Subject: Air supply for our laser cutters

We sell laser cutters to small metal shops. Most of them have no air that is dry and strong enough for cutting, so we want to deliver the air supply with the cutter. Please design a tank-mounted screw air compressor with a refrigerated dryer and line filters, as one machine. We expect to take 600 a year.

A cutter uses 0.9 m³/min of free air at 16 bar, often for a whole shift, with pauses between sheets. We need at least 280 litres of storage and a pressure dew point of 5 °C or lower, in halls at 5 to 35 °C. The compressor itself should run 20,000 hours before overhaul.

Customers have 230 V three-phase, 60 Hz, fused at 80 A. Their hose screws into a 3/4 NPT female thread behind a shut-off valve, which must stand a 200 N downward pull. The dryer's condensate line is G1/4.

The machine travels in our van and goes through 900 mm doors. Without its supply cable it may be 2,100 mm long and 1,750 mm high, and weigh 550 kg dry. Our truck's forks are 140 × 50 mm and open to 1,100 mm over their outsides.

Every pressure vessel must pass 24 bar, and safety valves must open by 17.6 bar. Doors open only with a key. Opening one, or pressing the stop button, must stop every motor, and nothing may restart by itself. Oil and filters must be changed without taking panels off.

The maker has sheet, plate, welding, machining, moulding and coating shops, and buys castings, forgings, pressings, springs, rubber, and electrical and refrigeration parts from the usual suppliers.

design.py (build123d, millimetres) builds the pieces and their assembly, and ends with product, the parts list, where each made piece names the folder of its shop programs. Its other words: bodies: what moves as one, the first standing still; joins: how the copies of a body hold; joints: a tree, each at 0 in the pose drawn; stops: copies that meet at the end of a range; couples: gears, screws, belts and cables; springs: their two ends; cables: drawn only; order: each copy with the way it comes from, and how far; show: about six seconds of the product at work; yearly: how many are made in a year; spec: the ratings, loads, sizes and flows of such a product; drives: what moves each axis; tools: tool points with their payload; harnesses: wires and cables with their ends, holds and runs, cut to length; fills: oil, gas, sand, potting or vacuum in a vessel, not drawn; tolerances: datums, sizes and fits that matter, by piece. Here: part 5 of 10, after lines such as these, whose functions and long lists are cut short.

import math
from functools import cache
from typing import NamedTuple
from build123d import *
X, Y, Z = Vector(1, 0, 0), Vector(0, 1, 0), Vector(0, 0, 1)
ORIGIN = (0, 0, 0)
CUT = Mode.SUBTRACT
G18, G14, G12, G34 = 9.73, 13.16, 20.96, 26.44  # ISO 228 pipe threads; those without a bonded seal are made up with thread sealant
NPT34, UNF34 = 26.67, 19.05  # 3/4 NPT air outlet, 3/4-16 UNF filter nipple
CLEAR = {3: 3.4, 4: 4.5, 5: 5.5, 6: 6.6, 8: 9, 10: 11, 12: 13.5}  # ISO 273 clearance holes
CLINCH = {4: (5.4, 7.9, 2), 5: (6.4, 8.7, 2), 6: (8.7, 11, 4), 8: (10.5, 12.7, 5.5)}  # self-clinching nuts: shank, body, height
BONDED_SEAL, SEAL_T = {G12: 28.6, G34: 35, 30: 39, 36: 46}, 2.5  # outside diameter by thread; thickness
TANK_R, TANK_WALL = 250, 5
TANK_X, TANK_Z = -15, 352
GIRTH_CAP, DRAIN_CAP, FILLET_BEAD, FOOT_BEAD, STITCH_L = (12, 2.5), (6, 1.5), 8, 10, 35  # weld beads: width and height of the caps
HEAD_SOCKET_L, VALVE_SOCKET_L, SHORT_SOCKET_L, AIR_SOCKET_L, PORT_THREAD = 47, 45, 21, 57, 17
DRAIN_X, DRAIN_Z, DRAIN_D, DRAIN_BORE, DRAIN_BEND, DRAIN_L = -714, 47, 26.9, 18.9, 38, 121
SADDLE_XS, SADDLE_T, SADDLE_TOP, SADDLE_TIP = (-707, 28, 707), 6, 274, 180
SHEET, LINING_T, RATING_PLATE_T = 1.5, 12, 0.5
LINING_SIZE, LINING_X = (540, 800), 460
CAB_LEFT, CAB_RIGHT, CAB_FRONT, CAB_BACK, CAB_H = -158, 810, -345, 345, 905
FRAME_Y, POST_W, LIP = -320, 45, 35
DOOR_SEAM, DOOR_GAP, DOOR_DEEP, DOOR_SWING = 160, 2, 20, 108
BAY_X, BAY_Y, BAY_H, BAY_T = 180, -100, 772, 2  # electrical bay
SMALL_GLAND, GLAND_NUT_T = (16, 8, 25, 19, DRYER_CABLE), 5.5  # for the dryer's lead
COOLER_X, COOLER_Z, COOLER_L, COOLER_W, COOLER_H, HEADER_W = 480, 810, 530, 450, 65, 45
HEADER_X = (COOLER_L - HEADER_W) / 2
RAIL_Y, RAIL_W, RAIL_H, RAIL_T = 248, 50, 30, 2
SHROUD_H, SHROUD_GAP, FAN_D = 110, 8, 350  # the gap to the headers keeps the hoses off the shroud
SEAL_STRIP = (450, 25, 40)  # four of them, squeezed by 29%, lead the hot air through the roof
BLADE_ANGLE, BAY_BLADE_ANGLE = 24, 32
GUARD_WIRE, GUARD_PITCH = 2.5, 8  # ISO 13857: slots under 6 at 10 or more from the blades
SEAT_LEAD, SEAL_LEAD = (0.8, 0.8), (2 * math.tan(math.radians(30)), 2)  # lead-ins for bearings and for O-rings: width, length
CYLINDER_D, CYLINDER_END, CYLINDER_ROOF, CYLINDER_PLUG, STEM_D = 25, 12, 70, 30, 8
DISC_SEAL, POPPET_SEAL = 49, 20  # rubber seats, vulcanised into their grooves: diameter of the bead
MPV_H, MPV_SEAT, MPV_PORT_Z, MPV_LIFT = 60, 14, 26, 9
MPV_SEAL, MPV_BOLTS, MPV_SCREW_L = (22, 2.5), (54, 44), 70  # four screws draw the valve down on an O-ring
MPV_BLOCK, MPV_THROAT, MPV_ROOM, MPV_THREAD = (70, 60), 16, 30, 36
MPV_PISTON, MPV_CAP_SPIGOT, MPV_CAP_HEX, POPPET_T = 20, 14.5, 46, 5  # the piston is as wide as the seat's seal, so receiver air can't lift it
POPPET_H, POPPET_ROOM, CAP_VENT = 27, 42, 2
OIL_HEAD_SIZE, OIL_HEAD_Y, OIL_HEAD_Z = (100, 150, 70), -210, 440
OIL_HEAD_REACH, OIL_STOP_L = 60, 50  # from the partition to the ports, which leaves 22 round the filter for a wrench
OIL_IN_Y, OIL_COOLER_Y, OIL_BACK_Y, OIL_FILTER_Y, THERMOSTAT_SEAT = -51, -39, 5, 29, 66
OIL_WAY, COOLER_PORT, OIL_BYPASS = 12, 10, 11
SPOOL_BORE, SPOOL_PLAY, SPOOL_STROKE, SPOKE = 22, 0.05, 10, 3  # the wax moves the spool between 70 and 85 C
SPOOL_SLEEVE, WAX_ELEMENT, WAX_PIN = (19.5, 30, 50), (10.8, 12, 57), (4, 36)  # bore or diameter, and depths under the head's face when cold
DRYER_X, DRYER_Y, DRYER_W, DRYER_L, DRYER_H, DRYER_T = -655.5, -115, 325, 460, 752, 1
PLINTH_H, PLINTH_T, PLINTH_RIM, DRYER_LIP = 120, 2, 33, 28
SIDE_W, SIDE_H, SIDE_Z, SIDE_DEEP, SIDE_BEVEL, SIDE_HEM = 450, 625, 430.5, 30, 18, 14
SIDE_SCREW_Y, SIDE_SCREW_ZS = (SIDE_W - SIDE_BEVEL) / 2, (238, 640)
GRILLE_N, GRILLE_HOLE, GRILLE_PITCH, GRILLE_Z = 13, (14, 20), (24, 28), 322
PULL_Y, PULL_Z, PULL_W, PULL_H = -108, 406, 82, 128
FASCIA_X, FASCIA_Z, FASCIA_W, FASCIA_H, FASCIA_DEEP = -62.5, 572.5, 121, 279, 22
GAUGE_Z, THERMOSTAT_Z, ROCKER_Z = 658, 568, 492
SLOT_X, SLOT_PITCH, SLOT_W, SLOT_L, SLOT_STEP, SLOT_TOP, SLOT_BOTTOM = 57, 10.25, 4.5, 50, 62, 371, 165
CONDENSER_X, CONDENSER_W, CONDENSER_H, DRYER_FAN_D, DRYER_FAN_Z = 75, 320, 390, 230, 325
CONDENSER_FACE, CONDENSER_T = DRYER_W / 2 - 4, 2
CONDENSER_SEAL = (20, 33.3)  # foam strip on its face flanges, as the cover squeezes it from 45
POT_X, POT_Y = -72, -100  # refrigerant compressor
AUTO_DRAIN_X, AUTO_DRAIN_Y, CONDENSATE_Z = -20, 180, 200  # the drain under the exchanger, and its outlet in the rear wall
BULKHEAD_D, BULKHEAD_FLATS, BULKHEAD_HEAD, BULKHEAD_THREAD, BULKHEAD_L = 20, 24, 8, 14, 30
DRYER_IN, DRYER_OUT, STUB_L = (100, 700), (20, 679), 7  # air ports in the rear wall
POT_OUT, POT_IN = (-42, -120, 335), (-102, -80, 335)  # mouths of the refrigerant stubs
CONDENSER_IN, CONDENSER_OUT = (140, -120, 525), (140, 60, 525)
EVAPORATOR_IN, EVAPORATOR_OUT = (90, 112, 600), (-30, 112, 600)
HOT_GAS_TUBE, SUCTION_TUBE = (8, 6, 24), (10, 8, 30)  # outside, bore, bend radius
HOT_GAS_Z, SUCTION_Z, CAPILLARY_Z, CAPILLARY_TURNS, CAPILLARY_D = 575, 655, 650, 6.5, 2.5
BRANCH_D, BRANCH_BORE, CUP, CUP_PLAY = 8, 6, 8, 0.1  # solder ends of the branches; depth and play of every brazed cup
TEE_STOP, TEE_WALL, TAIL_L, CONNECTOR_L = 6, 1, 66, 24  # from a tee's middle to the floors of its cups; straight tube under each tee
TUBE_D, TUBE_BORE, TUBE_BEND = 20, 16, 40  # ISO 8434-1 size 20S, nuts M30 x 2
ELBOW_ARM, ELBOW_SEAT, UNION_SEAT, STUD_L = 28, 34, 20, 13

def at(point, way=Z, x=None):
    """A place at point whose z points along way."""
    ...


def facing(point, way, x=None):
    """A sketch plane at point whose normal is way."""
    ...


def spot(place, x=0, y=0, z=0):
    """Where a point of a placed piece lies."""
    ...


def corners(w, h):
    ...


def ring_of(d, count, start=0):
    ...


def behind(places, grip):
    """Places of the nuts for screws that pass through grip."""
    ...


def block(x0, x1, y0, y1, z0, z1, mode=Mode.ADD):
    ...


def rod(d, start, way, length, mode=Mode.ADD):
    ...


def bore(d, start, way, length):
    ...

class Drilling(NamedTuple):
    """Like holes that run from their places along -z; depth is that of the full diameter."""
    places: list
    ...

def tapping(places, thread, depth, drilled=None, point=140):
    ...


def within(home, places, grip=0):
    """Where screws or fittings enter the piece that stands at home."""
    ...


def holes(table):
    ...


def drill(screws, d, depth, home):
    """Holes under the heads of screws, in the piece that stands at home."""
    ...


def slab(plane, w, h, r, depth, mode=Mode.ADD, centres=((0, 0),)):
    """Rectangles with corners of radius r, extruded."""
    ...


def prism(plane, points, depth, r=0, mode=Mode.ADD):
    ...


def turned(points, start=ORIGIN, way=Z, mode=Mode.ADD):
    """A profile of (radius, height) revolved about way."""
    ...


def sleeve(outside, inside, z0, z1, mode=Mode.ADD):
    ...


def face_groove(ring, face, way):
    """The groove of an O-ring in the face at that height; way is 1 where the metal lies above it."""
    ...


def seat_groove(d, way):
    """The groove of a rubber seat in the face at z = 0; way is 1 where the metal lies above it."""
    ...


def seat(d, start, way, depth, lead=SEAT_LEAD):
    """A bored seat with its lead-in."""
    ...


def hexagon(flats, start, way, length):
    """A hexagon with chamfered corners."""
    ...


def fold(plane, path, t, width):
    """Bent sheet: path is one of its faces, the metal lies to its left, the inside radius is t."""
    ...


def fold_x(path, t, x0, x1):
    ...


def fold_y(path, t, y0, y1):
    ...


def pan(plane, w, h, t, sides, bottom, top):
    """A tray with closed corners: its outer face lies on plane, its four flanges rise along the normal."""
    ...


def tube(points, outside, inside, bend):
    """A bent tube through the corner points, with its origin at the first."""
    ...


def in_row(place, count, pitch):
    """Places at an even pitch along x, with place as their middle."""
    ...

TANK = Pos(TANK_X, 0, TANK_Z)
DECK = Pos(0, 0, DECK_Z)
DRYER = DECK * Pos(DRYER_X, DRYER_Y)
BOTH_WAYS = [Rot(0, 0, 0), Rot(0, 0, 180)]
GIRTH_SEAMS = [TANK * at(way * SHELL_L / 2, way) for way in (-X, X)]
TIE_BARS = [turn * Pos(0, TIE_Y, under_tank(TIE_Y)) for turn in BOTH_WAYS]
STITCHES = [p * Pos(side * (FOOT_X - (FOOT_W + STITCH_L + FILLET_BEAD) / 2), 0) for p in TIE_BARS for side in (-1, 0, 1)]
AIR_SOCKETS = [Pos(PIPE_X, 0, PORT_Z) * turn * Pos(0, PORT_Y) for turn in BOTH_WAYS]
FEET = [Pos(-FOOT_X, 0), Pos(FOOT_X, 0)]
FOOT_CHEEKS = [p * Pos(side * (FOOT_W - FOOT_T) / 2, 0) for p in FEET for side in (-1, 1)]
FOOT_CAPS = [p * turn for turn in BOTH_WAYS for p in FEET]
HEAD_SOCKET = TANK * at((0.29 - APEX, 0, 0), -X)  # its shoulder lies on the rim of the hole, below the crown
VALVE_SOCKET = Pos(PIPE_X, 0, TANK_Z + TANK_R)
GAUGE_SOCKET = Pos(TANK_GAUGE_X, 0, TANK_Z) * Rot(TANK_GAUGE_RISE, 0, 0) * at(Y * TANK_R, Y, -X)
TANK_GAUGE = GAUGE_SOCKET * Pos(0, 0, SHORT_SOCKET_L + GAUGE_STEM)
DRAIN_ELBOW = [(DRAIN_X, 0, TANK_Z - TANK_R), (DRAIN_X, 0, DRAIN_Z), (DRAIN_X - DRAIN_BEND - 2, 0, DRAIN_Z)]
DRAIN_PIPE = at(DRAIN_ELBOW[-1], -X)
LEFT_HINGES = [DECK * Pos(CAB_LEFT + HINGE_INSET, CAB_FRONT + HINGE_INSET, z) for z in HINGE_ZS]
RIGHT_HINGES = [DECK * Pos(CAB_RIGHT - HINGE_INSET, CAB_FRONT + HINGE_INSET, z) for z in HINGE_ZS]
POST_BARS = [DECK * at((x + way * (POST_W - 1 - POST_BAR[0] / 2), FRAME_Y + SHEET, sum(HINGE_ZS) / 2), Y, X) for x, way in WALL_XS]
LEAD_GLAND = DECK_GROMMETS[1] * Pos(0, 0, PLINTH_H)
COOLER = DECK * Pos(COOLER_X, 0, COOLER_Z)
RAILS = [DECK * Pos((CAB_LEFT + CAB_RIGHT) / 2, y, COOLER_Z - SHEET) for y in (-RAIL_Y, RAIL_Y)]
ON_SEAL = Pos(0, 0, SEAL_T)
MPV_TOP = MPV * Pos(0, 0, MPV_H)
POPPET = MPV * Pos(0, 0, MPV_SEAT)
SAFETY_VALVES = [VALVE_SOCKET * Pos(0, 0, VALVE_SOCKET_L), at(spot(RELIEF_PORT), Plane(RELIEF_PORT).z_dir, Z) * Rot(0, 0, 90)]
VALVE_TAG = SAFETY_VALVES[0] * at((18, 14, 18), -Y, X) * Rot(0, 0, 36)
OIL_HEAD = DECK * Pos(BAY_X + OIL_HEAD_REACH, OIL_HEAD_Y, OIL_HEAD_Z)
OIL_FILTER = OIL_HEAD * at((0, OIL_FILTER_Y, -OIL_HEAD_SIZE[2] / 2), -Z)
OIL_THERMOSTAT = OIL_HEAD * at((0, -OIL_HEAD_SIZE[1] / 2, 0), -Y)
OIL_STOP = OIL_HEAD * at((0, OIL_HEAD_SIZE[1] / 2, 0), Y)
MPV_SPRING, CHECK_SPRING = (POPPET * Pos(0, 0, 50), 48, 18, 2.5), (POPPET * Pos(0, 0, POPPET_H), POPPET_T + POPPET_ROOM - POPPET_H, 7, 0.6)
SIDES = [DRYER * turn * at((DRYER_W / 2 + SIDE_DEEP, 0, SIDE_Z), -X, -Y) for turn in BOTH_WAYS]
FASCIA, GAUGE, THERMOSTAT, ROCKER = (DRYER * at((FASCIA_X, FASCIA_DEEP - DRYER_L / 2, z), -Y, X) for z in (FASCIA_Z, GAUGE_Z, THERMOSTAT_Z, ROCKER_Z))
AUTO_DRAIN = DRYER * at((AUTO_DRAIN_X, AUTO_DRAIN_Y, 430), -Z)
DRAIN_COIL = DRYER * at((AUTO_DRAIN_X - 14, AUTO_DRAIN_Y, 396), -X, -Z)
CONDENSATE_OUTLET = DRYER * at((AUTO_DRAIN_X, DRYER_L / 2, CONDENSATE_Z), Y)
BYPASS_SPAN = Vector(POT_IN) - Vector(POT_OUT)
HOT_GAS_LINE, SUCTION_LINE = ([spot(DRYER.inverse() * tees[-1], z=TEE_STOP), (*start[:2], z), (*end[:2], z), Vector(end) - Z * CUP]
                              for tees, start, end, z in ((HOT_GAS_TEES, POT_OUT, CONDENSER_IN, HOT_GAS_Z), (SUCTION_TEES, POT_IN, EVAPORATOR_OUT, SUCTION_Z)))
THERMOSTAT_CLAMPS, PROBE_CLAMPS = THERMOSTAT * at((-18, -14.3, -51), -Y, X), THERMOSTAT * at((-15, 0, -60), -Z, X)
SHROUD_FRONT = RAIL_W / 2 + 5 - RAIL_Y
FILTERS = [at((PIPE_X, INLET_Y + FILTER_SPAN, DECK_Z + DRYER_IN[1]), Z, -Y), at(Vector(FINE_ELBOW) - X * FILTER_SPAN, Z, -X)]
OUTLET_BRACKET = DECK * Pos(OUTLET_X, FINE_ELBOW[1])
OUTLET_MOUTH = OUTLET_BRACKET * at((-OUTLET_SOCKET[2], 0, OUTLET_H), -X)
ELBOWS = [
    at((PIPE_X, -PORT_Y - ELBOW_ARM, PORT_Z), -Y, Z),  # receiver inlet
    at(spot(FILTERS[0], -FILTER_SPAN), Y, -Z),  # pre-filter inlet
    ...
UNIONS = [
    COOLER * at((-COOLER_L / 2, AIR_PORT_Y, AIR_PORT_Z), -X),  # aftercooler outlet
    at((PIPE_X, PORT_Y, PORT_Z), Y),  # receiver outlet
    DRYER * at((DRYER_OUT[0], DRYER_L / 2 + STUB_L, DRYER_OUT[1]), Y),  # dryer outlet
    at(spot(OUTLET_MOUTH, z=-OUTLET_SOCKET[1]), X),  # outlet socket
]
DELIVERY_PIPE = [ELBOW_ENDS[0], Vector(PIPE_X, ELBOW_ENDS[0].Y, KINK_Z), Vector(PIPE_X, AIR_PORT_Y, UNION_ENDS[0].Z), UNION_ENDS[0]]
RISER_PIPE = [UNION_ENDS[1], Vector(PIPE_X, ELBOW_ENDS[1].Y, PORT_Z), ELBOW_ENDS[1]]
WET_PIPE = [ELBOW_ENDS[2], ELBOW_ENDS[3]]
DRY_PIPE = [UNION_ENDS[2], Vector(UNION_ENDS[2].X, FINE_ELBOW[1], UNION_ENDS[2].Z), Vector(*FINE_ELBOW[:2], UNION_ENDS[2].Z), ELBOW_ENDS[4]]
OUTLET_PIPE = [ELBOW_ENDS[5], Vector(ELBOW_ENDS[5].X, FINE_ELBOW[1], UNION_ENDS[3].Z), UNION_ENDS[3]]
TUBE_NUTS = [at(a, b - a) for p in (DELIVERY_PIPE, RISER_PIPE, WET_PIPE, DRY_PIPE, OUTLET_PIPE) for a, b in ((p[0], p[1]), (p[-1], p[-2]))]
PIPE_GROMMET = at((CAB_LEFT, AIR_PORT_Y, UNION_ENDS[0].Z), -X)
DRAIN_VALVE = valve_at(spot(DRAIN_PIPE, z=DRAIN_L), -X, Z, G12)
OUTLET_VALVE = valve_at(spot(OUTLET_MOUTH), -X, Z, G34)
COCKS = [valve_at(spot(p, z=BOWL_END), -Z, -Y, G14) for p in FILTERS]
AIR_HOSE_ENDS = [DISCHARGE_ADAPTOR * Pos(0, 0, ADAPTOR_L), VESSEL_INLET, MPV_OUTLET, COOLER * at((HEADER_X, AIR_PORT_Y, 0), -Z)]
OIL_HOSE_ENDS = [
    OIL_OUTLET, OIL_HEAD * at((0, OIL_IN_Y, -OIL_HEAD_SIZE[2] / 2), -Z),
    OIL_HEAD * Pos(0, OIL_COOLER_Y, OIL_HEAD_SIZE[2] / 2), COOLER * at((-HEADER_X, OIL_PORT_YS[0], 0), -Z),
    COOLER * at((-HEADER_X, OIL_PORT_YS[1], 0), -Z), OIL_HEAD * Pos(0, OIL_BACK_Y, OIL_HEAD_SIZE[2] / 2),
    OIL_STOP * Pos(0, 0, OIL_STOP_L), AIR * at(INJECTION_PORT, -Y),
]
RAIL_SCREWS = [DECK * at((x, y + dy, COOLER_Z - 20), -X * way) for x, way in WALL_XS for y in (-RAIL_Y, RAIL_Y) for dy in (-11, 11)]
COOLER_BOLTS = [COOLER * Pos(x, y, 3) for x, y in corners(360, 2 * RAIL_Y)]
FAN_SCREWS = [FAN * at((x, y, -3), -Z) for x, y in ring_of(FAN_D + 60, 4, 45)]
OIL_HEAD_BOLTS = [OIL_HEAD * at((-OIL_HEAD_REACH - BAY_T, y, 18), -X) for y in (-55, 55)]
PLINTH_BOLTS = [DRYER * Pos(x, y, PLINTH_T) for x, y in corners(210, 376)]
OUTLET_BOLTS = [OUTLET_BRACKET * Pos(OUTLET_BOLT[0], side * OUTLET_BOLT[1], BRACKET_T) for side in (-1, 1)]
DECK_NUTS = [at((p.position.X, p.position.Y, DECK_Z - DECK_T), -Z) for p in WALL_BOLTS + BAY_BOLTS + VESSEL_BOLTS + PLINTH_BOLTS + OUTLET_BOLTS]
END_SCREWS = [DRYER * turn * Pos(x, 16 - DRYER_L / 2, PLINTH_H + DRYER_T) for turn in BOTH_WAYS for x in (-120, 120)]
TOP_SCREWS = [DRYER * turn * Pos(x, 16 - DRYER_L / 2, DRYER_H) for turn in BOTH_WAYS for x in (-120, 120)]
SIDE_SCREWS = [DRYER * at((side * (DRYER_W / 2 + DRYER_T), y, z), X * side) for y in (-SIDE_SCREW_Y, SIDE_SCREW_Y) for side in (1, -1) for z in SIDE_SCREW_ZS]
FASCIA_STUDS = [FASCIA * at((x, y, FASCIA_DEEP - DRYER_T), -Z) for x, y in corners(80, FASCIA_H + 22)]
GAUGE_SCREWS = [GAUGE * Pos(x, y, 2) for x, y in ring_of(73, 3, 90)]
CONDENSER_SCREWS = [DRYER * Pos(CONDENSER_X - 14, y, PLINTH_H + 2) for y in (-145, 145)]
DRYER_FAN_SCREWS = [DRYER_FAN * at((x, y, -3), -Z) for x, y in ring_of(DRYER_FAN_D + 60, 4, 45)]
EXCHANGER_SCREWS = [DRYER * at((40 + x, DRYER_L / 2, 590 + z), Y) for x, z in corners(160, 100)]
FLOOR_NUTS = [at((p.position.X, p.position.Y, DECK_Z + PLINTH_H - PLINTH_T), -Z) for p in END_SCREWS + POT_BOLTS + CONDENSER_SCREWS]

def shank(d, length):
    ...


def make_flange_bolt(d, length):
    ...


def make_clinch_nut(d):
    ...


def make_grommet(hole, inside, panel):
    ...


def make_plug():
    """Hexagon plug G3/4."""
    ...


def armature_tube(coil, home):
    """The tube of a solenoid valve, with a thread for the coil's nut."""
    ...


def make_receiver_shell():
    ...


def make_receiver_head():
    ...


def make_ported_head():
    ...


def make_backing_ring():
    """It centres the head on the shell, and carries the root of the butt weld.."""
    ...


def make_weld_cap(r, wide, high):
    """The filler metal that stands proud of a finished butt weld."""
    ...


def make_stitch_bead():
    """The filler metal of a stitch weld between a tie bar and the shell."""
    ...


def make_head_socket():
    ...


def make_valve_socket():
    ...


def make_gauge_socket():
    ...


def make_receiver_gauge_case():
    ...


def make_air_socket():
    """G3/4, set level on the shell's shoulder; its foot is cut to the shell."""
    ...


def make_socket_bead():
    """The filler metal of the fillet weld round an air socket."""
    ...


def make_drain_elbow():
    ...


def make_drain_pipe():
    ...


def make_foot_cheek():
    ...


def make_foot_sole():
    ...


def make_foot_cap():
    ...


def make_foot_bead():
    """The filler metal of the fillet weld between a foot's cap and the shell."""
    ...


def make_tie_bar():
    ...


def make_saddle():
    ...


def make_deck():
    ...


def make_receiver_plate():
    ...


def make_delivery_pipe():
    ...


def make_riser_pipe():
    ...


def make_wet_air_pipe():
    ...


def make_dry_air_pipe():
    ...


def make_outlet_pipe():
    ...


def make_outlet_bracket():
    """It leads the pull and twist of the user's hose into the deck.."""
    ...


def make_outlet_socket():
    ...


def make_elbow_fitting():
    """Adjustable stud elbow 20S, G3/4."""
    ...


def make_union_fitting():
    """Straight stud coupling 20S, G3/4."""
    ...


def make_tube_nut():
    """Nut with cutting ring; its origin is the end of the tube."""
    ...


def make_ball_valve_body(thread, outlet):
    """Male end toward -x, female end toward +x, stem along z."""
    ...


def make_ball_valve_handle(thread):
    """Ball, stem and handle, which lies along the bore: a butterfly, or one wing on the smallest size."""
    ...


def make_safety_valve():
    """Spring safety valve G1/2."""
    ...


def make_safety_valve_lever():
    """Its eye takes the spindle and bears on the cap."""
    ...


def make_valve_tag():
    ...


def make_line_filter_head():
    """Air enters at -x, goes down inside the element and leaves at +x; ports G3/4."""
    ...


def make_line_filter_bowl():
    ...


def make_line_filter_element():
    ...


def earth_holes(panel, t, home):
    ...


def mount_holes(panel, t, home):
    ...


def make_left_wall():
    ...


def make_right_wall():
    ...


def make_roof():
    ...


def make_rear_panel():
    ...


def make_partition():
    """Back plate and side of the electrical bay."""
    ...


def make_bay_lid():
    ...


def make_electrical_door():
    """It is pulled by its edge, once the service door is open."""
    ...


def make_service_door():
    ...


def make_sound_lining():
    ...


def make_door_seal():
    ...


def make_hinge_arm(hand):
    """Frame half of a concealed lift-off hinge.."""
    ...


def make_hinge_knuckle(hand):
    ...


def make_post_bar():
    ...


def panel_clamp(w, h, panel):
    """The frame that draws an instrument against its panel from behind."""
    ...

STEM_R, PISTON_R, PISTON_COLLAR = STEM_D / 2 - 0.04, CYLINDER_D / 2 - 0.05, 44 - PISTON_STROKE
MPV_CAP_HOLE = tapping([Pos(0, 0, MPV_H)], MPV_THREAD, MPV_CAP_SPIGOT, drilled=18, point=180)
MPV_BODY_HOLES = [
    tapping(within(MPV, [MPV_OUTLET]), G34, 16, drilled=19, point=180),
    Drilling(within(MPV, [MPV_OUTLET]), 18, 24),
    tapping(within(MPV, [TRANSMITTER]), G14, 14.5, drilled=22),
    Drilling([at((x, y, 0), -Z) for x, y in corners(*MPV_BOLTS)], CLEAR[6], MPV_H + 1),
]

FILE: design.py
def make_pressure_valve_body():
    with BuildPart() as part:
        slab(Plane.XY, *MPV_BLOCK, 0, MPV_H)
        face_groove(MPV_SEAL, 0, 1)
        bore(MPV_THROAT, ORIGIN, Z, MPV_H)
        bore(MPV_ROOM, Z * MPV_SEAT, Z, MPV_H)
        holes([MPV_CAP_HOLE, *MPV_BODY_HOLES])
    return part.part


CAP_SPIGOT = [(MPV_THREAD / 2 - 1.2, -MPV_CAP_SPIGOT), (MPV_THREAD / 2, 1.2 - MPV_CAP_SPIGOT), (MPV_THREAD / 2, 0)]
CAP_RELIEF = (MPV_THREAD - 2.4, -3, 0)  # diameter, from, to
CAP_ROOF = spot(MPV_SPRING[0], z=MPV_SPRING[1]).Z - spot(MPV_TOP * ON_SEAL).Z
CAP_DOME = [(13, CAP_ROOF + 5), (15, CAP_ROOF + 3), (15, 14), (22.5, 14), (27, 11.5)]


def make_pressure_valve_cap():
    with BuildPart() as part:
        turned([(0, -MPV_CAP_SPIGOT), *CAP_SPIGOT, (27, 0), *CAP_DOME[::-1], (0, CAP_DOME[0][1])])
        with BuildSketch():
            RegularPolygon(MPV_CAP_HEX / 2, 6, major_radius=False)
        extrude(amount=2 * CAP_ROOF, both=True, mode=Mode.INTERSECT)
        sleeve(MPV_THREAD + 1, *CAP_RELIEF, CUT)
        seat(MPV_PISTON, Z * -MPV_CAP_SPIGOT, Z, MPV_CAP_SPIGOT + CAP_ROOF, SEAL_LEAD)
        bore(CAP_VENT, Z * CAP_ROOF, Z, 5)
    return part.part


MPV_COLLAR = MPV_H + SEAL_T - MPV_CAP_SPIGOT - MPV_LIFT - MPV_SEAT - POPPET_T
MPV_PISTON_TOP = spot(MPV_SPRING[0]).Z - spot(POPPET, z=POPPET_T).Z
MPV_PISTON_NOSE = [(6.5, 0), (7, 0.5), (7, MPV_COLLAR - 3), (12.5, MPV_COLLAR - 3)]
MPV_PISTON_SKIRT = [(MPV_PISTON / 2 - 0.6, MPV_PISTON_TOP), (MPV_PISTON / 2 - 0.04, MPV_PISTON_TOP - 1), (MPV_PISTON / 2 - 0.04, MPV_COLLAR), (12.5, MPV_COLLAR)]
MPV_PISTON_GROOVE = (MPV_PISTON - 4, 36.3, 39.7)  # diameter, from, to
POPPET_GUIDE = Drilling([at(ORIGIN, -Z)], STEM_D + 0.1, POPPET_ROOM, point=180)


def make_pressure_valve_piston():
    """Its nose, at the origin, holds the poppet on the seat; its collar stops on the cap."""
    with BuildPart() as part:
        turned([(0, 0), *MPV_PISTON_NOSE, *MPV_PISTON_SKIRT[::-1], (0, MPV_PISTON_TOP)])
        sleeve(MPV_PISTON, *MPV_PISTON_GROOVE, CUT)
        holes([POPPET_GUIDE])
    return part.part


POPPET_PROFILE = [(STEM_R - 0.4, POPPET_H), (STEM_R, POPPET_H - 1), (STEM_R, POPPET_T), (12, POPPET_T), (12.5, POPPET_T - 0.5), (12.5, 0)]


def make_check_poppet():
    with BuildPart() as part:
        turned([(0, POPPET_PROFILE[0][1]), *POPPET_PROFILE, (0, 0)])
        seat_groove(POPPET_SEAL, 1)
    return part.part


OIL_IN, OIL_TO_COOLER, OIL_BACK, OIL_OUT = within(OIL_HEAD, [OIL_HOSE_ENDS[k] for k in (1, 2, 5)] + [OIL_STOP])
SPOOL_HOLE = Drilling(within(OIL_HEAD, [OIL_THERMOSTAT]), SPOOL_BORE, THERMOSTAT_SEAT, point=180)
OIL_HEAD_HOLES = [
    tapping([OIL_IN, OIL_TO_COOLER, OIL_BACK, OIL_OUT], G12, 16, drilled=20),
    tapping(within(OIL_HEAD, [OIL_THERMOSTAT]), G34, 15),
    tapping(within(OIL_HEAD, [OIL_FILTER]), UNF34, 15),
    SPOOL_HOLE,
    Drilling([OIL_IN], OIL_WAY, OIL_HEAD_SIZE[2] / 2),
    Drilling([OIL_TO_COOLER], COOLER_PORT, OIL_HEAD_SIZE[2] / 2),
    Drilling(within(OIL_HEAD, [OIL_THERMOSTAT]), OIL_BYPASS, OIL_HEAD_SIZE[1] / 2 + OIL_BACK_Y),  # bypass
    Drilling(within(OIL_HEAD, [OIL_FILTER]), 14, OIL_HEAD_SIZE[2] / 2 + 8),
    Drilling([OIL_BACK], OIL_WAY, OIL_HEAD_SIZE[2] + 0.5),
    Drilling([OIL_OUT], OIL_WAY, OIL_HEAD_SIZE[1] / 2 - OIL_FILTER_Y),
    tapping(within(OIL_HEAD, OIL_HEAD_BOLTS, BAY_T), 8, 17),
]


def make_oil_filter_head():
    """Cold oil takes the bypass past the thermostat to the filter; hot oil goes round through the cooler."""
    with BuildPart() as part:
        with Locations(X * -OIL_HEAD_REACH):
            Box(*OIL_HEAD_SIZE, align=(Align.MIN, Align.CENTER, Align.CENTER))
        holes(OIL_HEAD_HOLES)
    return part.part


def make_oil_thermostat():
    """The plug, with the pin that the wax pushes against."""
    with BuildPart() as part:
        hexagon(32, ORIGIN, Z, 10)
        shank(G34, STUD_L)
        rod(WAX_PIN[0], ORIGIN, -Z, SEAL_T + WAX_PIN[1])
    return part.part


def make_oil_thermostat_spool():
    """Cold, its sleeve covers the port to the cooler. Hot, it uncovers that port, and the wax element's end enters the bypass and shuts it."""
    (inside, near, far), (d, start, end) = SPOOL_SLEEVE, WAX_ELEMENT
    with BuildPart() as part:
        sleeve(SPOOL_BORE - SPOOL_PLAY, inside, -far, -near)
        rod(d, Z * -start, -Z, end - start)
        chamfer(part.edges().sort_by(Axis.Z)[0], 0.5)
        with Locations(Z * (-near - SPOKE / 2)), PolarLocations((inside + d) / 4, 3):
            Box((inside - d) / 2 + 1, SPOKE, SPOKE)
        bore(WAX_PIN[0] + 0.1, ORIGIN, -Z, WAX_PIN[1])
    return part.part


NIPPLE_BORE, NIPPLE_PROFILE = 13, [(UNF34 / 2 - 1.2, 16), (UNF34 / 2, 14.8), (UNF34 / 2, -10.8), (UNF34 / 2 - 1.2, -12)]


def make_filter_nipple():
    """Thread lock keeps it in the head when the filter is changed."""
    with BuildPart() as part:
        turned([(NIPPLE_BORE / 2, NIPPLE_PROFILE[0][1]), *NIPPLE_PROFILE, (NIPPLE_BORE / 2, NIPPLE_PROFILE[-1][1])])
    return part.part


def make_oil_filter():
    with BuildPart() as part:
        turned([(31, 0), (36, 0), (36, 3), (38, 3), (38, 116), (31, 123), (0, 123), (0, 120), (35, 114), (35, 14),
                (UNF34 / 2, 14), (UNF34 / 2, 4), (31, 4)])
        for x, y in ring_of(48, 6):
            bore(6, (x, y, 4), Z, 10)
    return part.part


# ======== Cooler and fans ========

def make_cooler():
    """Brazed bar-and-plate core: one pass of air in front, two passes of oil behind it."""
    core, half = HEADER_X - HEADER_W / 2, COOLER_W / 2
    tubes = [(0, 20 * k - 210) for k in range(22)]
    with BuildPart() as part:
        slab(Plane.XY, HEADER_W, COOLER_W, 0, COOLER_H, centres=[(-HEADER_X, 0), (HEADER_X, 0)])
        slab(Plane.XY, 2 * core, 8, 0, COOLER_H, centres=tubes)  # without the fins between them
        for side in (-1, 1):
            block(-core, core, side * (half - 4), side * half, 0, COOLER_H)
            block(-core, core, side * half, side * (RAIL_Y + 17), 0, 3)
        slab(Plane.XY.offset(5), 2 * HEADER_X, 4, 0, COOLER_H - 10, CUT, tubes)
        for x, y0, y1 in ((-HEADER_X, -221, -103), (HEADER_X, -221, -103), (-HEADER_X, -97, 57), (-HEADER_X, 63, 221), (HEADER_X, -97, 221)):
            block(x - 8, x + 8, y0, y1, 15, COOLER_H - 4, CUT)
        drill([UNIONS[0], AIR_HOSE_ENDS[3]], G34, 20, COOLER)
        drill(OIL_HOSE_ENDS[3:5], G12, 20, COOLER)
        drill(COOLER_BOLTS, CLEAR[8], 3, COOLER)
    return part.part


@cache
def make_cooler_rail():
    with BuildPart() as part:
        pan(facing(ORIGIN, -Z, X), CAB_RIGHT - CAB_LEFT - 2 * SHEET, RAIL_W, RAIL_T, RAIL_H, RAIL_H, RAIL_H)
        drill(RAIL_SCREWS, CLINCH[6][0], SHEET + RAIL_T, RAILS[0])
        drill(COOLER_BOLTS, CLEAR[8], 10, RAILS[0])
    return part.part

def make_fan_shroud():
    x, y, rim = HEADER_X - HEADER_W / 2 - SHROUD_GAP, -SHROUD_FRONT, RAIL_Y + 20
    with BuildPart() as part:
        fold_x([(-rim, -SHEET), (-y, -SHEET), (-y, -SHROUD_H), (y, -SHROUD_H), (y, -SHEET), (rim, -SHEET)], SHEET, 2 * SHEET - x, x - 2 * SHEET)
        fold_y([(-x, -1), (-x, -SHROUD_H), (x, -SHROUD_H), (x, -1)], SHEET, 2 * SHEET - y, y - 2 * SHEET)
        bore(FAN_D + 10, (0, 0, -SHROUD_H), Z, SHEET)
        drill(COOLER_BOLTS, CLEAR[8], 10, COOLER)
        drill(FAN_SCREWS, CLINCH[6][0], 10, COOLER)
        mount_holes("Fan shroud-1", SHEET, COOLER)
    return part.part


@cache
def make_cooler_seal():
    with BuildPart() as part:
        Box(*SEAL_STRIP)
    return part.part


def make_fan_motor(d):
    """The stator of an external-rotor fan on its basket guard; z = 0 is the wall that it is screwed to."""
    r = d / 2 + 30
    with BuildPart() as part:
        rod(0.3 * d, (0, 0, -60), Z, 40)
        rod(20, (0, 0, -20), Z, 45)
        for x, y in ring_of(2, 4, 45):
            way = Vector(x, y)
            arm = [(0, -30), (r - 13, -30), (r - 13, -3), (r + 9, -3), (r + 9, 0), (r - 16, 0), (r - 16, -27), (0, -27)]
            prism(facing(ORIGIN, way.cross(Z), way).offset(-7), arm, 14)
            bore(CLEAR[6], way * r, -Z, 3)
        with BuildSketch(Plane.XY.offset(-31)):
            for ring in range(int(r) - 14, int(0.15 * d) + 3, -GUARD_PITCH):
                Circle(ring)
                Circle(ring - GUARD_WIRE, mode=CUT)
        extrude(amount=GUARD_WIRE)
        for z in range(GUARD_PITCH - 31, 0, GUARD_PITCH):
            sleeve(2 * r - 29, 2 * r - 34, z, z + GUARD_WIRE)
    return part.part


def make_fan_impeller(d, blows):
    """It turns about +z. blows: 1 from the guard through the wall, -1 toward the guard."""
    with BuildPart() as part:
        rod(0.3 * d, (0, 0, -19.5), Z, 55)
        with Locations(*[Rot(0, 0, 72 * k) * Pos(0, 0, 8) * Rot(-blows * BLADE_ANGLE, 0, 0) for k in range(5)]) as blades:
            planes = [Plane(p) for p in blades.locations]
        for plane in planes:
            prism(plane, [(0.1 * d, -0.06 * d), (0.48 * d, -0.16 * d), (0.5 * d, 0), (0.48 * d, 0.16 * d), (0.1 * d, 0.06 * d)], 1.5)
        bore(20.1, (0, 0, -20), Z, 45.2)
    return part.part


# ======== Dryer ========

def dryer_end(bottom, top):
    return facing((0, -DRYER_L / 2, (bottom + top) / 2), Y, -X)


@cache
def make_plinth_leg():
    high = PLINTH_H - PLINTH_T
    with BuildPart() as part:
        pan(dryer_end(0, high), DRYER_W, high, PLINTH_T, PLINTH_RIM, 56, PLINTH_RIM)
        drill(PLINTH_BOLTS, CLEAR[8], PLINTH_T, DRYER)
        drill(END_SCREWS, 11, 6, DRYER)
    return part.part


def make_dryer_floor():
    x, y, low = DRYER_W / 2, DRYER_L / 2 - PLINTH_RIM - 0.5, PLINTH_H - PLINTH_RIM - PLINTH_T
    with BuildPart() as part:
        fold_y([(x, low), (x, PLINTH_H), (-x, PLINTH_H), (-x, low)], PLINTH_T, -y, y)
        slab(Plane.XY.offset(PLINTH_H - PLINTH_T), DRYER_W - 4 * PLINTH_T, DRYER_L, 0, PLINTH_T)
        drill(FLOOR_NUTS, CLINCH[5][0], PLINTH_T, DRYER)
        drill([LEAD_GLAND], SMALL_GLAND[0] + 0.5, PLINTH_T, DRYER)
        earth_holes("Dryer floor-1", PLINTH_T, DRYER)
        mount_holes("Dryer floor-1", PLINTH_T, DRYER)
    return part.part


def end_wall():
    top = DRYER_H - DRYER_T
    pan(dryer_end(PLINTH_H, top), DRYER_W, top - PLINTH_H, DRYER_T, DRYER_LIP, DRYER_LIP, DRYER_LIP)
    drill(END_SCREWS, CLEAR[5], DRYER_T, DRYER)
    drill(TOP_SCREWS + SIDE_SCREWS, CLINCH[4][0], 2 * DRYER_T, DRYER)


def make_dryer_front():
    face = facing((0, -DRYER_L / 2 + DRYER_T, 0), -Y, X)
    with BuildPart() as part:
        end_wall()
        slab(face, FASCIA_W, FASCIA_H, 4, DRYER_T, CUT, [(FASCIA_X, FASCIA_Z)])
        with BuildSketch(face):
            for column in range(7):
                for row in range(4):
                    start = SLOT_TOP + SLOT_STEP * (column % 2 / 2 - row)
                    top, bottom = min(start, SLOT_TOP), max(start - SLOT_L, SLOT_BOTTOM)
                    with Locations((SLOT_X + column * SLOT_PITCH, (top + bottom) / 2)):
                        SlotOverall(top - bottom, SLOT_W, rotation=90)
        extrude(amount=DRYER_T, mode=CUT)
        earth_holes("Dryer front-1", DRYER_T, DRYER)
    return part.part


def make_dryer_rear():
    with BuildPart() as part:
        end_wall()
        drill(EXCHANGER_SCREWS, CLEAR[6], DRYER_T, DRYER * BOTH_WAYS[1])
        drill([CONDENSATE_OUTLET], BULKHEAD_D + 0.5, DRYER_T, DRYER * BOTH_WAYS[1])
        for x, z in (DRYER_IN, DRYER_OUT):
            bore(40, (-x, -DRYER_L / 2, z), Y, DRYER_T)
        earth_holes("Dryer rear-1", DRYER_T, DRYER * BOTH_WAYS[1])
    return part.part


def make_dryer_top():
    x, y = DRYER_W / 2, DRYER_L / 2 - DRYER_LIP - 0.5
    with BuildPart() as part:
        fold_y([(x, DRYER_H - 20), (x, DRYER_H), (-x, DRYER_H), (-x, DRYER_H - 20)], DRYER_T, -y, y)
        slab(Plane.XY.offset(DRYER_H - DRYER_T), DRYER_W - 4 * DRYER_T, DRYER_L - 8, 0, DRYER_T)
        drill(TOP_SCREWS, CLEAR[4], DRYER_T, DRYER)
        earth_holes("Dryer top-1", DRYER_T, DRYER)
    return part.part


@cache
def make_dryer_side():
    """A bevelled cover: its outer face lies on z = 0 and its rim on the dryer's flank."""
    w, h, bevel = SIDE_W / 2 - SIDE_BEVEL, SIDE_H / 2 - SIDE_BEVEL, SIDE_BEVEL
    pull = Vector(-PULL_Y, PULL_Z - SIDE_Z)
    grille = [p.position + Y * (GRILLE_Z - SIDE_Z) for p in GridLocations(*GRILLE_PITCH, GRILLE_N, GRILLE_N).local_locations]
    with BuildPart() as part:
        for way, out, along in ((X, w, h), (Y, h, w)):
            fold(facing(ORIGIN, way.cross(Z), way).offset(1.2 - along), [(-out - 1, 1), (-out, 0), (out, 0), (out + 1, 1)], DRYER_T, 2 * along - 2.4)
        for way, out, along, hem in ((X, w, h, True), (-X, w, h, True), (Y, h, w, False), (-Y, h, w, False)):
            across, narrow, wide, slope = way.cross(Z), along - 1.2, along + bevel - 2.2, (bevel - 2) * math.sqrt(2)
            prism(facing(way * (out + 1) + Z, Z - way, across), [(-narrow, 0), (narrow, 0), (wide, slope), (-wide, slope)], DRYER_T)
            rim = [(out + bevel - 1, bevel - 1), (out + bevel, bevel), (out + bevel, SIDE_DEEP), (out + bevel - SIDE_HEM, SIDE_DEEP)]
            fold(facing(ORIGIN, across, way).offset(-wide), rim if hem else rim[:3], DRYER_T, 2 * wide)
        slab(Plane.XY, *GRILLE_HOLE, 0, DRYER_T, CUT, [p for p in grille if abs(p.X - pull.X) > PULL_W / 2 or abs(p.Y - pull.Y) > PULL_H / 2])
        slab(Plane.XY, PULL_W - 9.6, PULL_H - 9.6, 0, DRYER_T, CUT, [pull])
        for side in (-1, 1):
            for z in SIDE_SCREW_ZS:  # the driver reaches each screw through the bevel
                slab(facing((side * SIDE_SCREW_Y, z - SIDE_Z, bevel / 2), Z - X * side, Y), 10, 14, 4.5, DRYER_T, CUT)
        drill(SIDE_SCREWS, CLEAR[4], DRYER_T, SIDES[0])
        earth_holes("Dryer side-1", 2 * DRYER_T, SIDES[0])
    return part.part


@cache
def make_flush_pull():
    w, h = PULL_W - 10, PULL_H - 10
    with BuildPart() as part:
        slab(Plane.XY.offset(-2), PULL_W, PULL_H, 6, 2)
        slab(Plane.XY, w, h, 0, 20)
        slab(Plane.XY.offset(DRYER_T), 16, h + 1.4, 0, 2)  # barbs
        slab(Plane.XY.offset(-2), w - 4, 68, 4, 20, CUT, [(0, -23)])
    return part.part


def make_dryer_fascia():
    x, y, top = FASCIA_W / 2 + 3, FASCIA_H / 2 + 2, FASCIA_DEEP - DRYER_T
    with BuildPart() as part:
        ear = top - DRYER_T
        fold_x([(-y - 17, ear), (-y, ear), (-y, -DRYER_T), (y, -DRYER_T), (y, ear), (y + 17, ear)], DRYER_T, 2 - x, x - 2)
        fold_y([(-x, top), (-x, -DRYER_T), (x, -DRYER_T), (x, top)], DRYER_T, 2 - y, y - 2)
        back = Plane.XY.offset(-DRYER_T)
        slab(back, 71, 29, 0, DRYER_T, CUT, [(0, THERMOSTAT_Z - FASCIA_Z)])
        slab(back, 22, 28.5, 0, DRYER_T, CUT, [(0, ROCKER_Z - FASCIA_Z)])
        drill([GAUGE], 63, DRYER_T, FASCIA)
        drill(GAUGE_SCREWS, 2.2, 4, FASCIA)
        drill(behind(FASCIA_STUDS, 0), 6, DRYER_T, FASCIA)
        earth_holes("Dryer fascia-1", DRYER_T, FASCIA)
    return part.part


def make_gauge_case():
    with BuildPart() as part:
        turned([(0, -40), (6, -40), (6, -24), (31, -24), (31, 0), (41, 0), (41, 2), (31, 2), (31, 6), (29.5, 6), (29.5, 2), (0, 2)])
        drill(GAUGE_SCREWS, CLEAR[3], 2, GAUGE)
    return part.part


def make_gauge_bezel():
    with BuildPart() as part:
        turned([(31, 2), (33, 2), (33, 7), (31.5, 8.5), (29, 8.5), (29, 7.5), (31, 7.5)])
    return part.part


def make_gauge_dial():
    with BuildPart() as part:
        sleeve(59, 2, 2, 3)
        with Locations((0, 0, 3)), PolarLocations(24, 11, -45, 297):
            Box(5, 0.7, 0.6, mode=CUT)
    return part.part


def make_gauge_pointer():
    with BuildPart() as part:
        turned([(0, 2), (1, 2), (1, 3), (2.5, 3), (2.5, 5), (0, 5)])
        prism(Plane.XY.offset(4), [(-14, -1.2), (24, -0.3), (24, 0.3), (-14, 1.2)], 0.6)
    return part.part


def make_gauge_window():
    with BuildPart() as part:
        rod(62, (0, 0, 6), Z, 1.5)
    return part.part


def make_thermostat():
    with BuildPart() as part:
        slab(Plane.XY, 77, 35, 2, 6)
        slab(facing(ORIGIN, -Z, X), 70.6, 28.6, 0, 60)
        slab(Plane.XY.offset(5), 41, 19, 0, 1, CUT)
        slab(Plane.XY.offset(6), 8, 7, 2, 1.2, centres=corners(57, 12))  # keys
        drill(in_row(THERMOSTAT_CLAMPS, 4, 6) + in_row(PROBE_CLAMPS, 2, 6), 4, 8, THERMOSTAT)  # wire entries
    return part.part


def make_thermostat_display():
    with BuildPart() as part:
        slab(Plane.XY.offset(5), 41, 19, 0, 1)
    return part.part


def make_thermostat_clamp():
    return panel_clamp(70.6, 28.6, DRYER_T)


def make_rocker_switch_body():
    with BuildPart() as part:
        slab(Plane.XY, 25, 31, 1, 2.5)
        slab(facing(ORIGIN, -Z, X), 21.8, 28.3, 0, 20)
        slab(facing((0, 0, -DRYER_T), -Z, X), 8, 29.5, 0, 2)  # barbs
        slab(facing((0, 0, -20), -Z, X), 6.3, 0.8, 0, 9, centres=corners(11, 12))
        slab(Plane.XY.offset(-9), 18.2, 24, 0, 12, CUT)
        bore(3.1, (-10.3, 0, 0), X, 20.6)
    return part.part


def make_rocker():
    with BuildPart() as part:
        prism(Plane.YZ.offset(-9), [(-11, -3.5), (11, -3.5), (11.5, 2), (9.5, 7), (0, 4.5), (-11, 3.5)], 18)
        rod(3, (-10, 0, 0), X, 20)
    return part.part


def stub(mouth, length, line):
    """An upright stub into which a refrigerant line is brazed."""
    rod(line + 3, mouth, -Z, length)
    bore(line + CUP_PLAY, mouth, -Z, CUP)
    bore(line - 2, mouth, -Z, length)


def make_refrigerant_compressor():
    home = Vector(POT_X, POT_Y, PLINTH_H)
    with BuildPart() as part:
        rod(150, (0, 0, 10), Z, 185)
        fillet(part.edges().filter_by(GeomType.CIRCLE), 40)
        slab(Plane.XY.offset(9), 160, 160, 12, 3)
        for x, y in corners(136, 136):
            rod(22, (x, y, 0), Z, 9)
            bore(CLEAR[5], (x, y, 0), Z, 12)
        block(-30, 30, 65, 105, 60, 120)  # starter and terminals
        stub(Vector(POT_OUT) - home, 30, 8)
        stub(Vector(POT_IN) - home, 30, 10)
    return part.part


def condenser_rim(x0, x1):
    """A band along both sides and the top of the condenser's inlet."""
    half, top, wide = CONDENSER_W / 2 - CONDENSER_T, PLINTH_H + CONDENSER_H - CONDENSER_T, CONDENSER_SEAL[0]
    outline = [(half, top), (half, PLINTH_H), (half + wide, PLINTH_H), (half + wide, top + wide)]
    prism(Plane.YZ.offset(x0), outline + [(-y, z) for y, z in outline[::-1]], x1 - x0)


def make_condenser_seal():
    """It bears on the cover round the grille, so that the fan draws no warm air from inside the housing. Its ends follow the cover's bevel.."""
    skin, knee = CONDENSER_FACE + CONDENSER_SEAL[1], SIDE_Z - SIDE_H / 2 + SIDE_BEVEL
    with BuildPart() as part:
        condenser_rim(CONDENSER_FACE, skin)
        chamfer(part.edges().filter_by(Axis.Y).group_by(Axis.Z)[0].group_by(Axis.X)[-1], knee - PLINTH_H)
    return part.part


def make_condenser():
    half, top, coil, face = CONDENSER_W / 2, PLINTH_H + CONDENSER_H, CONDENSER_X + 47, CONDENSER_FACE
    with BuildPart() as part:
        block(CONDENSER_X, face, -half, half, PLINTH_H, top)
        block(CONDENSER_X + 4, face, CONDENSER_T - half, half - CONDENSER_T, PLINTH_H + CONDENSER_T, top - CONDENSER_T, CUT)
        condenser_rim(face - CONDENSER_T, face)
        block(CONDENSER_X - 26, CONDENSER_X, -half, half, PLINTH_H, PLINTH_H + 2)
        fins = [((coil + face) / 2, 12 * k) for k in range(-12, 13)]
        slab(Plane.XY.offset(PLINTH_H), face - coil, 1, 0, CONDENSER_H, centres=fins)  # every fourth fin
        bore(DRYER_FAN_D + 10, (CONDENSER_X, 0, DRYER_FAN_Z), X, 4)
        stub(CONDENSER_IN, 16, 8)
        stub(CONDENSER_OUT, 16, 8)
        drill(CONDENSER_SCREWS, CLEAR[5], 2, DRYER)
        drill(DRYER_FAN_SCREWS, 6, 7, DRYER)
    return part.part


def make_heat_exchanger():
    """Air-to-air exchanger, evaporator and water separator in one insulated block.."""
    back = DRYER_L / 2 - DRYER_T
    with BuildPart() as part:
        slab(facing((40, back, 625), -Y, X), 200, 210, 8, 100)
        block(-50, 110, 98, 130, 530, 580)
        rod(60, (AUTO_DRAIN_X, AUTO_DRAIN_Y, 430), Z, 95)
        for x, z in (DRYER_IN, DRYER_OUT):
            rod(36, (x, back, z), Y, STUB_L + DRYER_T)
            bore(G34, (x, DRYER_L / 2 + STUB_L, z), -Y, 40)
        block(-30, 120, 150, 205, 545, 715, CUT)  # its passages as one room
        drill([AUTO_DRAIN], G14, 120, DRYER)
        stub(EVAPORATOR_IN, 22, CAPILLARY_D)
        stub(EVAPORATOR_OUT, 22, 10)
        drill(EXCHANGER_SCREWS, 6, 14, DRYER)
    return part.part


def make_condensate_drain():
    with BuildPart() as part:
        shank(G14, 10)
        hexagon(19, ORIGIN, Z, 12)
        block(-14, 14, -14, 14, 12, 56)
        hexagon(14, Z * 56, Z, 12)
        armature_tube(DRAIN_COIL, AUTO_DRAIN)
    return part.part


def make_condensate_outlet():
    """Bulkhead coupling: a cutting ring grips the drain's tube inside, and the user's drain line screws into the G1/4 port outside.."""
    with BuildPart() as part:
        hexagon(BULKHEAD_FLATS, ORIGIN, Z, BULKHEAD_HEAD)
        shank(BULKHEAD_D, BULKHEAD_THREAD)
        rod(12, ORIGIN, -Z, BULKHEAD_L)
        hexagon(14, Z * -BULKHEAD_L, Z, 12)
        bore(G14, Z * BULKHEAD_HEAD, -Z, STUD_L)
        bore(4, ORIGIN, -Z, BULKHEAD_L)
        bore(6, Z * -BULKHEAD_L, Z, 12)
    return part.part


def make_hot_gas_line():
    return tube(HOT_GAS_LINE, *HOT_GAS_TUBE)


def make_suction_line():
    return tube(SUCTION_LINE, *SUCTION_TUBE)


@cache
def make_hot_gas_tail():
    return tube([ORIGIN, Z * TAIL_L], *HOT_GAS_TUBE)


@cache
def make_suction_tail():
    return tube([ORIGIN, Z * TAIL_L], *SUCTION_TUBE)


@cache
def make_tee(outside, inside):
    """EN 1254-1 capillary tee.."""
    with BuildPart() as part:
        rod(outside + 2 * TEE_WALL + CUP_PLAY, Z * -(TEE_STOP + CUP), Z, 2 * (TEE_STOP + CUP))
        rod(BRANCH_D + 2 * TEE_WALL, ORIGIN, X, TEE_STOP + CUP)
        bore(inside + CUP_PLAY, Z * -TEE_STOP, Z, 2 * TEE_STOP)
        bore(BRANCH_BORE, ORIGIN, X, TEE_STOP)
        for way, d in ((Z, outside), (-Z, outside), (X, BRANCH_D)):
            bore(d + CUP_PLAY, way * TEE_STOP, way, CUP)
    return part.part


def make_bypass_valve():
    """At light load it lets hot gas into the suction line, so that the evaporator doesn't freeze.."""
    length = BYPASS_SPAN.length - 2 * TEE_STOP
    with BuildPart() as part:
        rod(BRANCH_D, ORIGIN, Z, length)
        hexagon(22, (-12, 0, length / 2), X, 24)
        turned([(0, 12), (9, 12), (19, 17), (19, 21), (11, 26), (11, 52), (7, 52), (7, 62), (0, 62)], Z * (length / 2), X)  # diaphragm, spring and setting cap
        for start, way in ((0, Z), (length, -Z)):
            bore(BRANCH_BORE, Z * start, way, length / 2 - 3)
    return part.part


def make_service_valve():
    """A second spanner holds its hexagon while cap or hose is tightened.."""
    with BuildPart() as part:
        rod(BRANCH_D, ORIGIN, Z, CUP + 3)
        hexagon(12, Z * (CUP + 3), Z, 7)
        rod(13, Z * (CUP + 10), Z, 12)  # cap
        bore(5, ORIGIN, Z, CUP + 8)
    return part.part


def make_pressure_cut_out():
    with BuildPart() as part:
        turned([(0, 0), (BRANCH_D / 2, 0), (BRANCH_D / 2, 24), (11, 27), (11, 36), (9.5, 36), (9.5, 55), (0, 55)])
        bore(BRANCH_BORE, ORIGIN, Z, 26)
    return part.part


def make_capillary_reducer():
    """The gauge's capillary is brazed into its small end.."""
    small = (CAPILLARY_D + CUP_PLAY) / 2
    with BuildPart() as part:
        turned([(BRANCH_BORE / 2, 0), (BRANCH_D / 2, 0), (BRANCH_D / 2, CUP + 3), (small + TEE_WALL, CONNECTOR_L - CUP), (small + TEE_WALL, CONNECTOR_L),
                (small, CONNECTOR_L), (small, CONNECTOR_L - CUP), (BRANCH_BORE / 2, CUP + 3)])
    return part.part


def make_filter_drier():
    with BuildPart() as part:
        turned([(0, -8), (4, -8), (4, 10), (9.5, 18), (9.5, 78), (2.5, 88), (2.5, 96), (0, 96)])
    return part.part


if __name__ == "__main__":
    assembly = Compound(children=[
        TANK * make_receiver_shell(),  # Receiver shell-1
        GIRTH_SEAMS[1] * make_receiver_head(),  # Receiver head-1
        GIRTH_SEAMS[0] * make_ported_head(),  # Ported head-1
        *[p * make_backing_ring() for p in GIRTH_SEAMS],  # Backing ring
        *[p * make_weld_cap(TANK_R, *GIRTH_CAP) for p in GIRTH_SEAMS],  # Girth bead
        HEAD_SOCKET * make_head_socket(),  # Head socket-1
        VALVE_SOCKET * make_valve_socket(),  # Valve socket-1
        GAUGE_SOCKET * make_gauge_socket(),  # Gauge socket-1
        *[p * make_air_socket() for p in AIR_SOCKETS],  # Air socket
        *[p * make_socket_bead() for p in AIR_SOCKETS],  # Socket bead
        Pos(DRAIN_ELBOW[0]) * make_drain_elbow(),  # Drain elbow-1
        DRAIN_PIPE * make_drain_pipe(),  # Drain pipe-1
        DRAIN_PIPE * Pos(0, 0, 1) * make_weld_cap(DRAIN_D / 2, *DRAIN_CAP),  # Drain bead-1
        *[p * make_foot_cheek() for p in FOOT_CHEEKS],  # Foot cheek
        *[p * make_foot_sole() for p in FEET],  # Foot sole
        *[p * make_foot_cap() for p in FOOT_CAPS],  # Foot cap
        *[p * make_foot_bead() for p in FOOT_CAPS],  # Foot bead
        *[p * make_tie_bar() for p in TIE_BARS],  # Tie bar
        *[p * make_stitch_bead() for p in STITCHES],  # Stitch bead
        *[Pos(x, 0, TANK_Z) * make_saddle() for x in SADDLE_XS],  # Saddle
        DECK * make_deck(),  # Deck-1
        *[p * make_clinch_nut(8) for p in DECK_NUTS],  # Deck nut
        DECK * Pos(-537, -167) * make_receiver_plate(),  # Receiver plate-1
        HEAD_SOCKET * Pos(0, 0, HEAD_SOCKET_L) * make_plug(),  # Head plug-1
        *[p * make_safety_valve() for p in SAFETY_VALVES],  # Safety valve
        *[p * make_safety_valve_lever() for p in SAFETY_VALVES],  # Safety valve lever
        VALVE_TAG * make_valve_tag(),  # Valve tag-1
        TANK_GAUGE * make_receiver_gauge_case(),  # Receiver gauge case-1
        TANK_GAUGE * make_gauge_bezel(),  # Receiver gauge bezel-1
        TANK_GAUGE * make_gauge_dial(),  # Receiver gauge dial-1
        TANK_GAUGE * Rot(0, 0, 225) * make_gauge_pointer(),  # Receiver gauge pointer-1
        TANK_GAUGE * make_gauge_window(),  # Receiver gauge window-1
        DRAIN_VALVE * make_ball_valve_body(G12, G12),  # Drain valve body-1
        DRAIN_VALVE * Rot(0, 0, -90) * make_ball_valve_handle(G12),  # Drain valve handle-1

        Pos(DELIVERY_PIPE[0]) * make_delivery_pipe(),  # Delivery pipe-1
        Pos(RISER_PIPE[0]) * make_riser_pipe(),  # Riser pipe-1
        Pos(WET_PIPE[0]) * make_wet_air_pipe(),  # Wet air pipe-1
        Pos(DRY_PIPE[0]) * make_dry_air_pipe(),  # Dry air pipe-1
        Pos(OUTLET_PIPE[0]) * make_outlet_pipe(),  # Outlet pipe-1
        OUTLET_BRACKET * make_outlet_bracket(),  # Outlet bracket-1

        OUTLET_MOUTH * make_outlet_socket(),  # Outlet socket-1
        *[p * make_flange_bolt(8, 16) for p in OUTLET_BOLTS],  # Outlet bolt
        *[p * make_tube_nut() for p in TUBE_NUTS],  # Tube nut
        *[p * make_elbow_fitting() for p in ELBOWS],  # Elbow fitting
        *[p * make_union_fitting() for p in UNIONS],  # Union fitting
        PIPE_GROMMET * make_grommet(44, TUBE_D - 0.5, SHEET),  # Pipe grommet-1
        *[p * make_line_filter_head() for p in FILTERS],  # Line filter head
        *[p * make_line_filter_element() for p in FILTERS],  # Line filter element
        *[p * make_line_filter_bowl() for p in FILTERS],  # Line filter bowl
        *[p * make_ball_valve_body(G14, G18) for p in COCKS],  # Drain cock body
        *[p * Rot(0, 0, -90) * make_ball_valve_handle(G14) for p in COCKS],  # Drain cock handle
        OUTLET_VALVE * make_ball_valve_body(G34, NPT34),  # Outlet valve body-1
        OUTLET_VALVE * Rot(0, 0, -90) * make_ball_valve_handle(G34),  # Outlet valve handle-1

        DECK * make_left_wall(),  # Left wall-1
        DECK * make_right_wall(),  # Right wall-1
        DECK * make_roof(),  # Roof-1
        DECK * make_rear_panel(),  # Rear panel-1
        DECK * make_partition(),  # Partition-1
        DECK * make_bay_lid(),  # Bay lid-1
        DECK * make_electrical_door(),  # Electrical door-1
        DECK * make_service_door(),  # Service door-1
        *[DECK * at((LINING_X, y, 445), Y * way, X) * make_sound_lining() for y, way in ((CAB_FRONT + SHEET, 1), (CAB_BACK - SHEET, -1))],  # Sound lining
        DECK * at((DOOR_SEAM, FRAME_Y, BAY_H / 2 + 3), -Y, X) * make_door_seal(),  # Door seal-1
        *[p * make_hinge_arm(1) for p in LEFT_HINGES],  # Left hinge arm
        *[p * make_hinge_knuckle(1) for p in LEFT_HINGES],  # Left hinge knuckle
        *[p * make_hinge_arm(-1) for p in RIGHT_HINGES],  # Right hinge arm
        *[p * make_hinge_knuckle(-1) for p in RIGHT_HINGES],  # Right hinge knuckle
        *[p * make_post_bar() for p in POST_BARS],  # Post bar
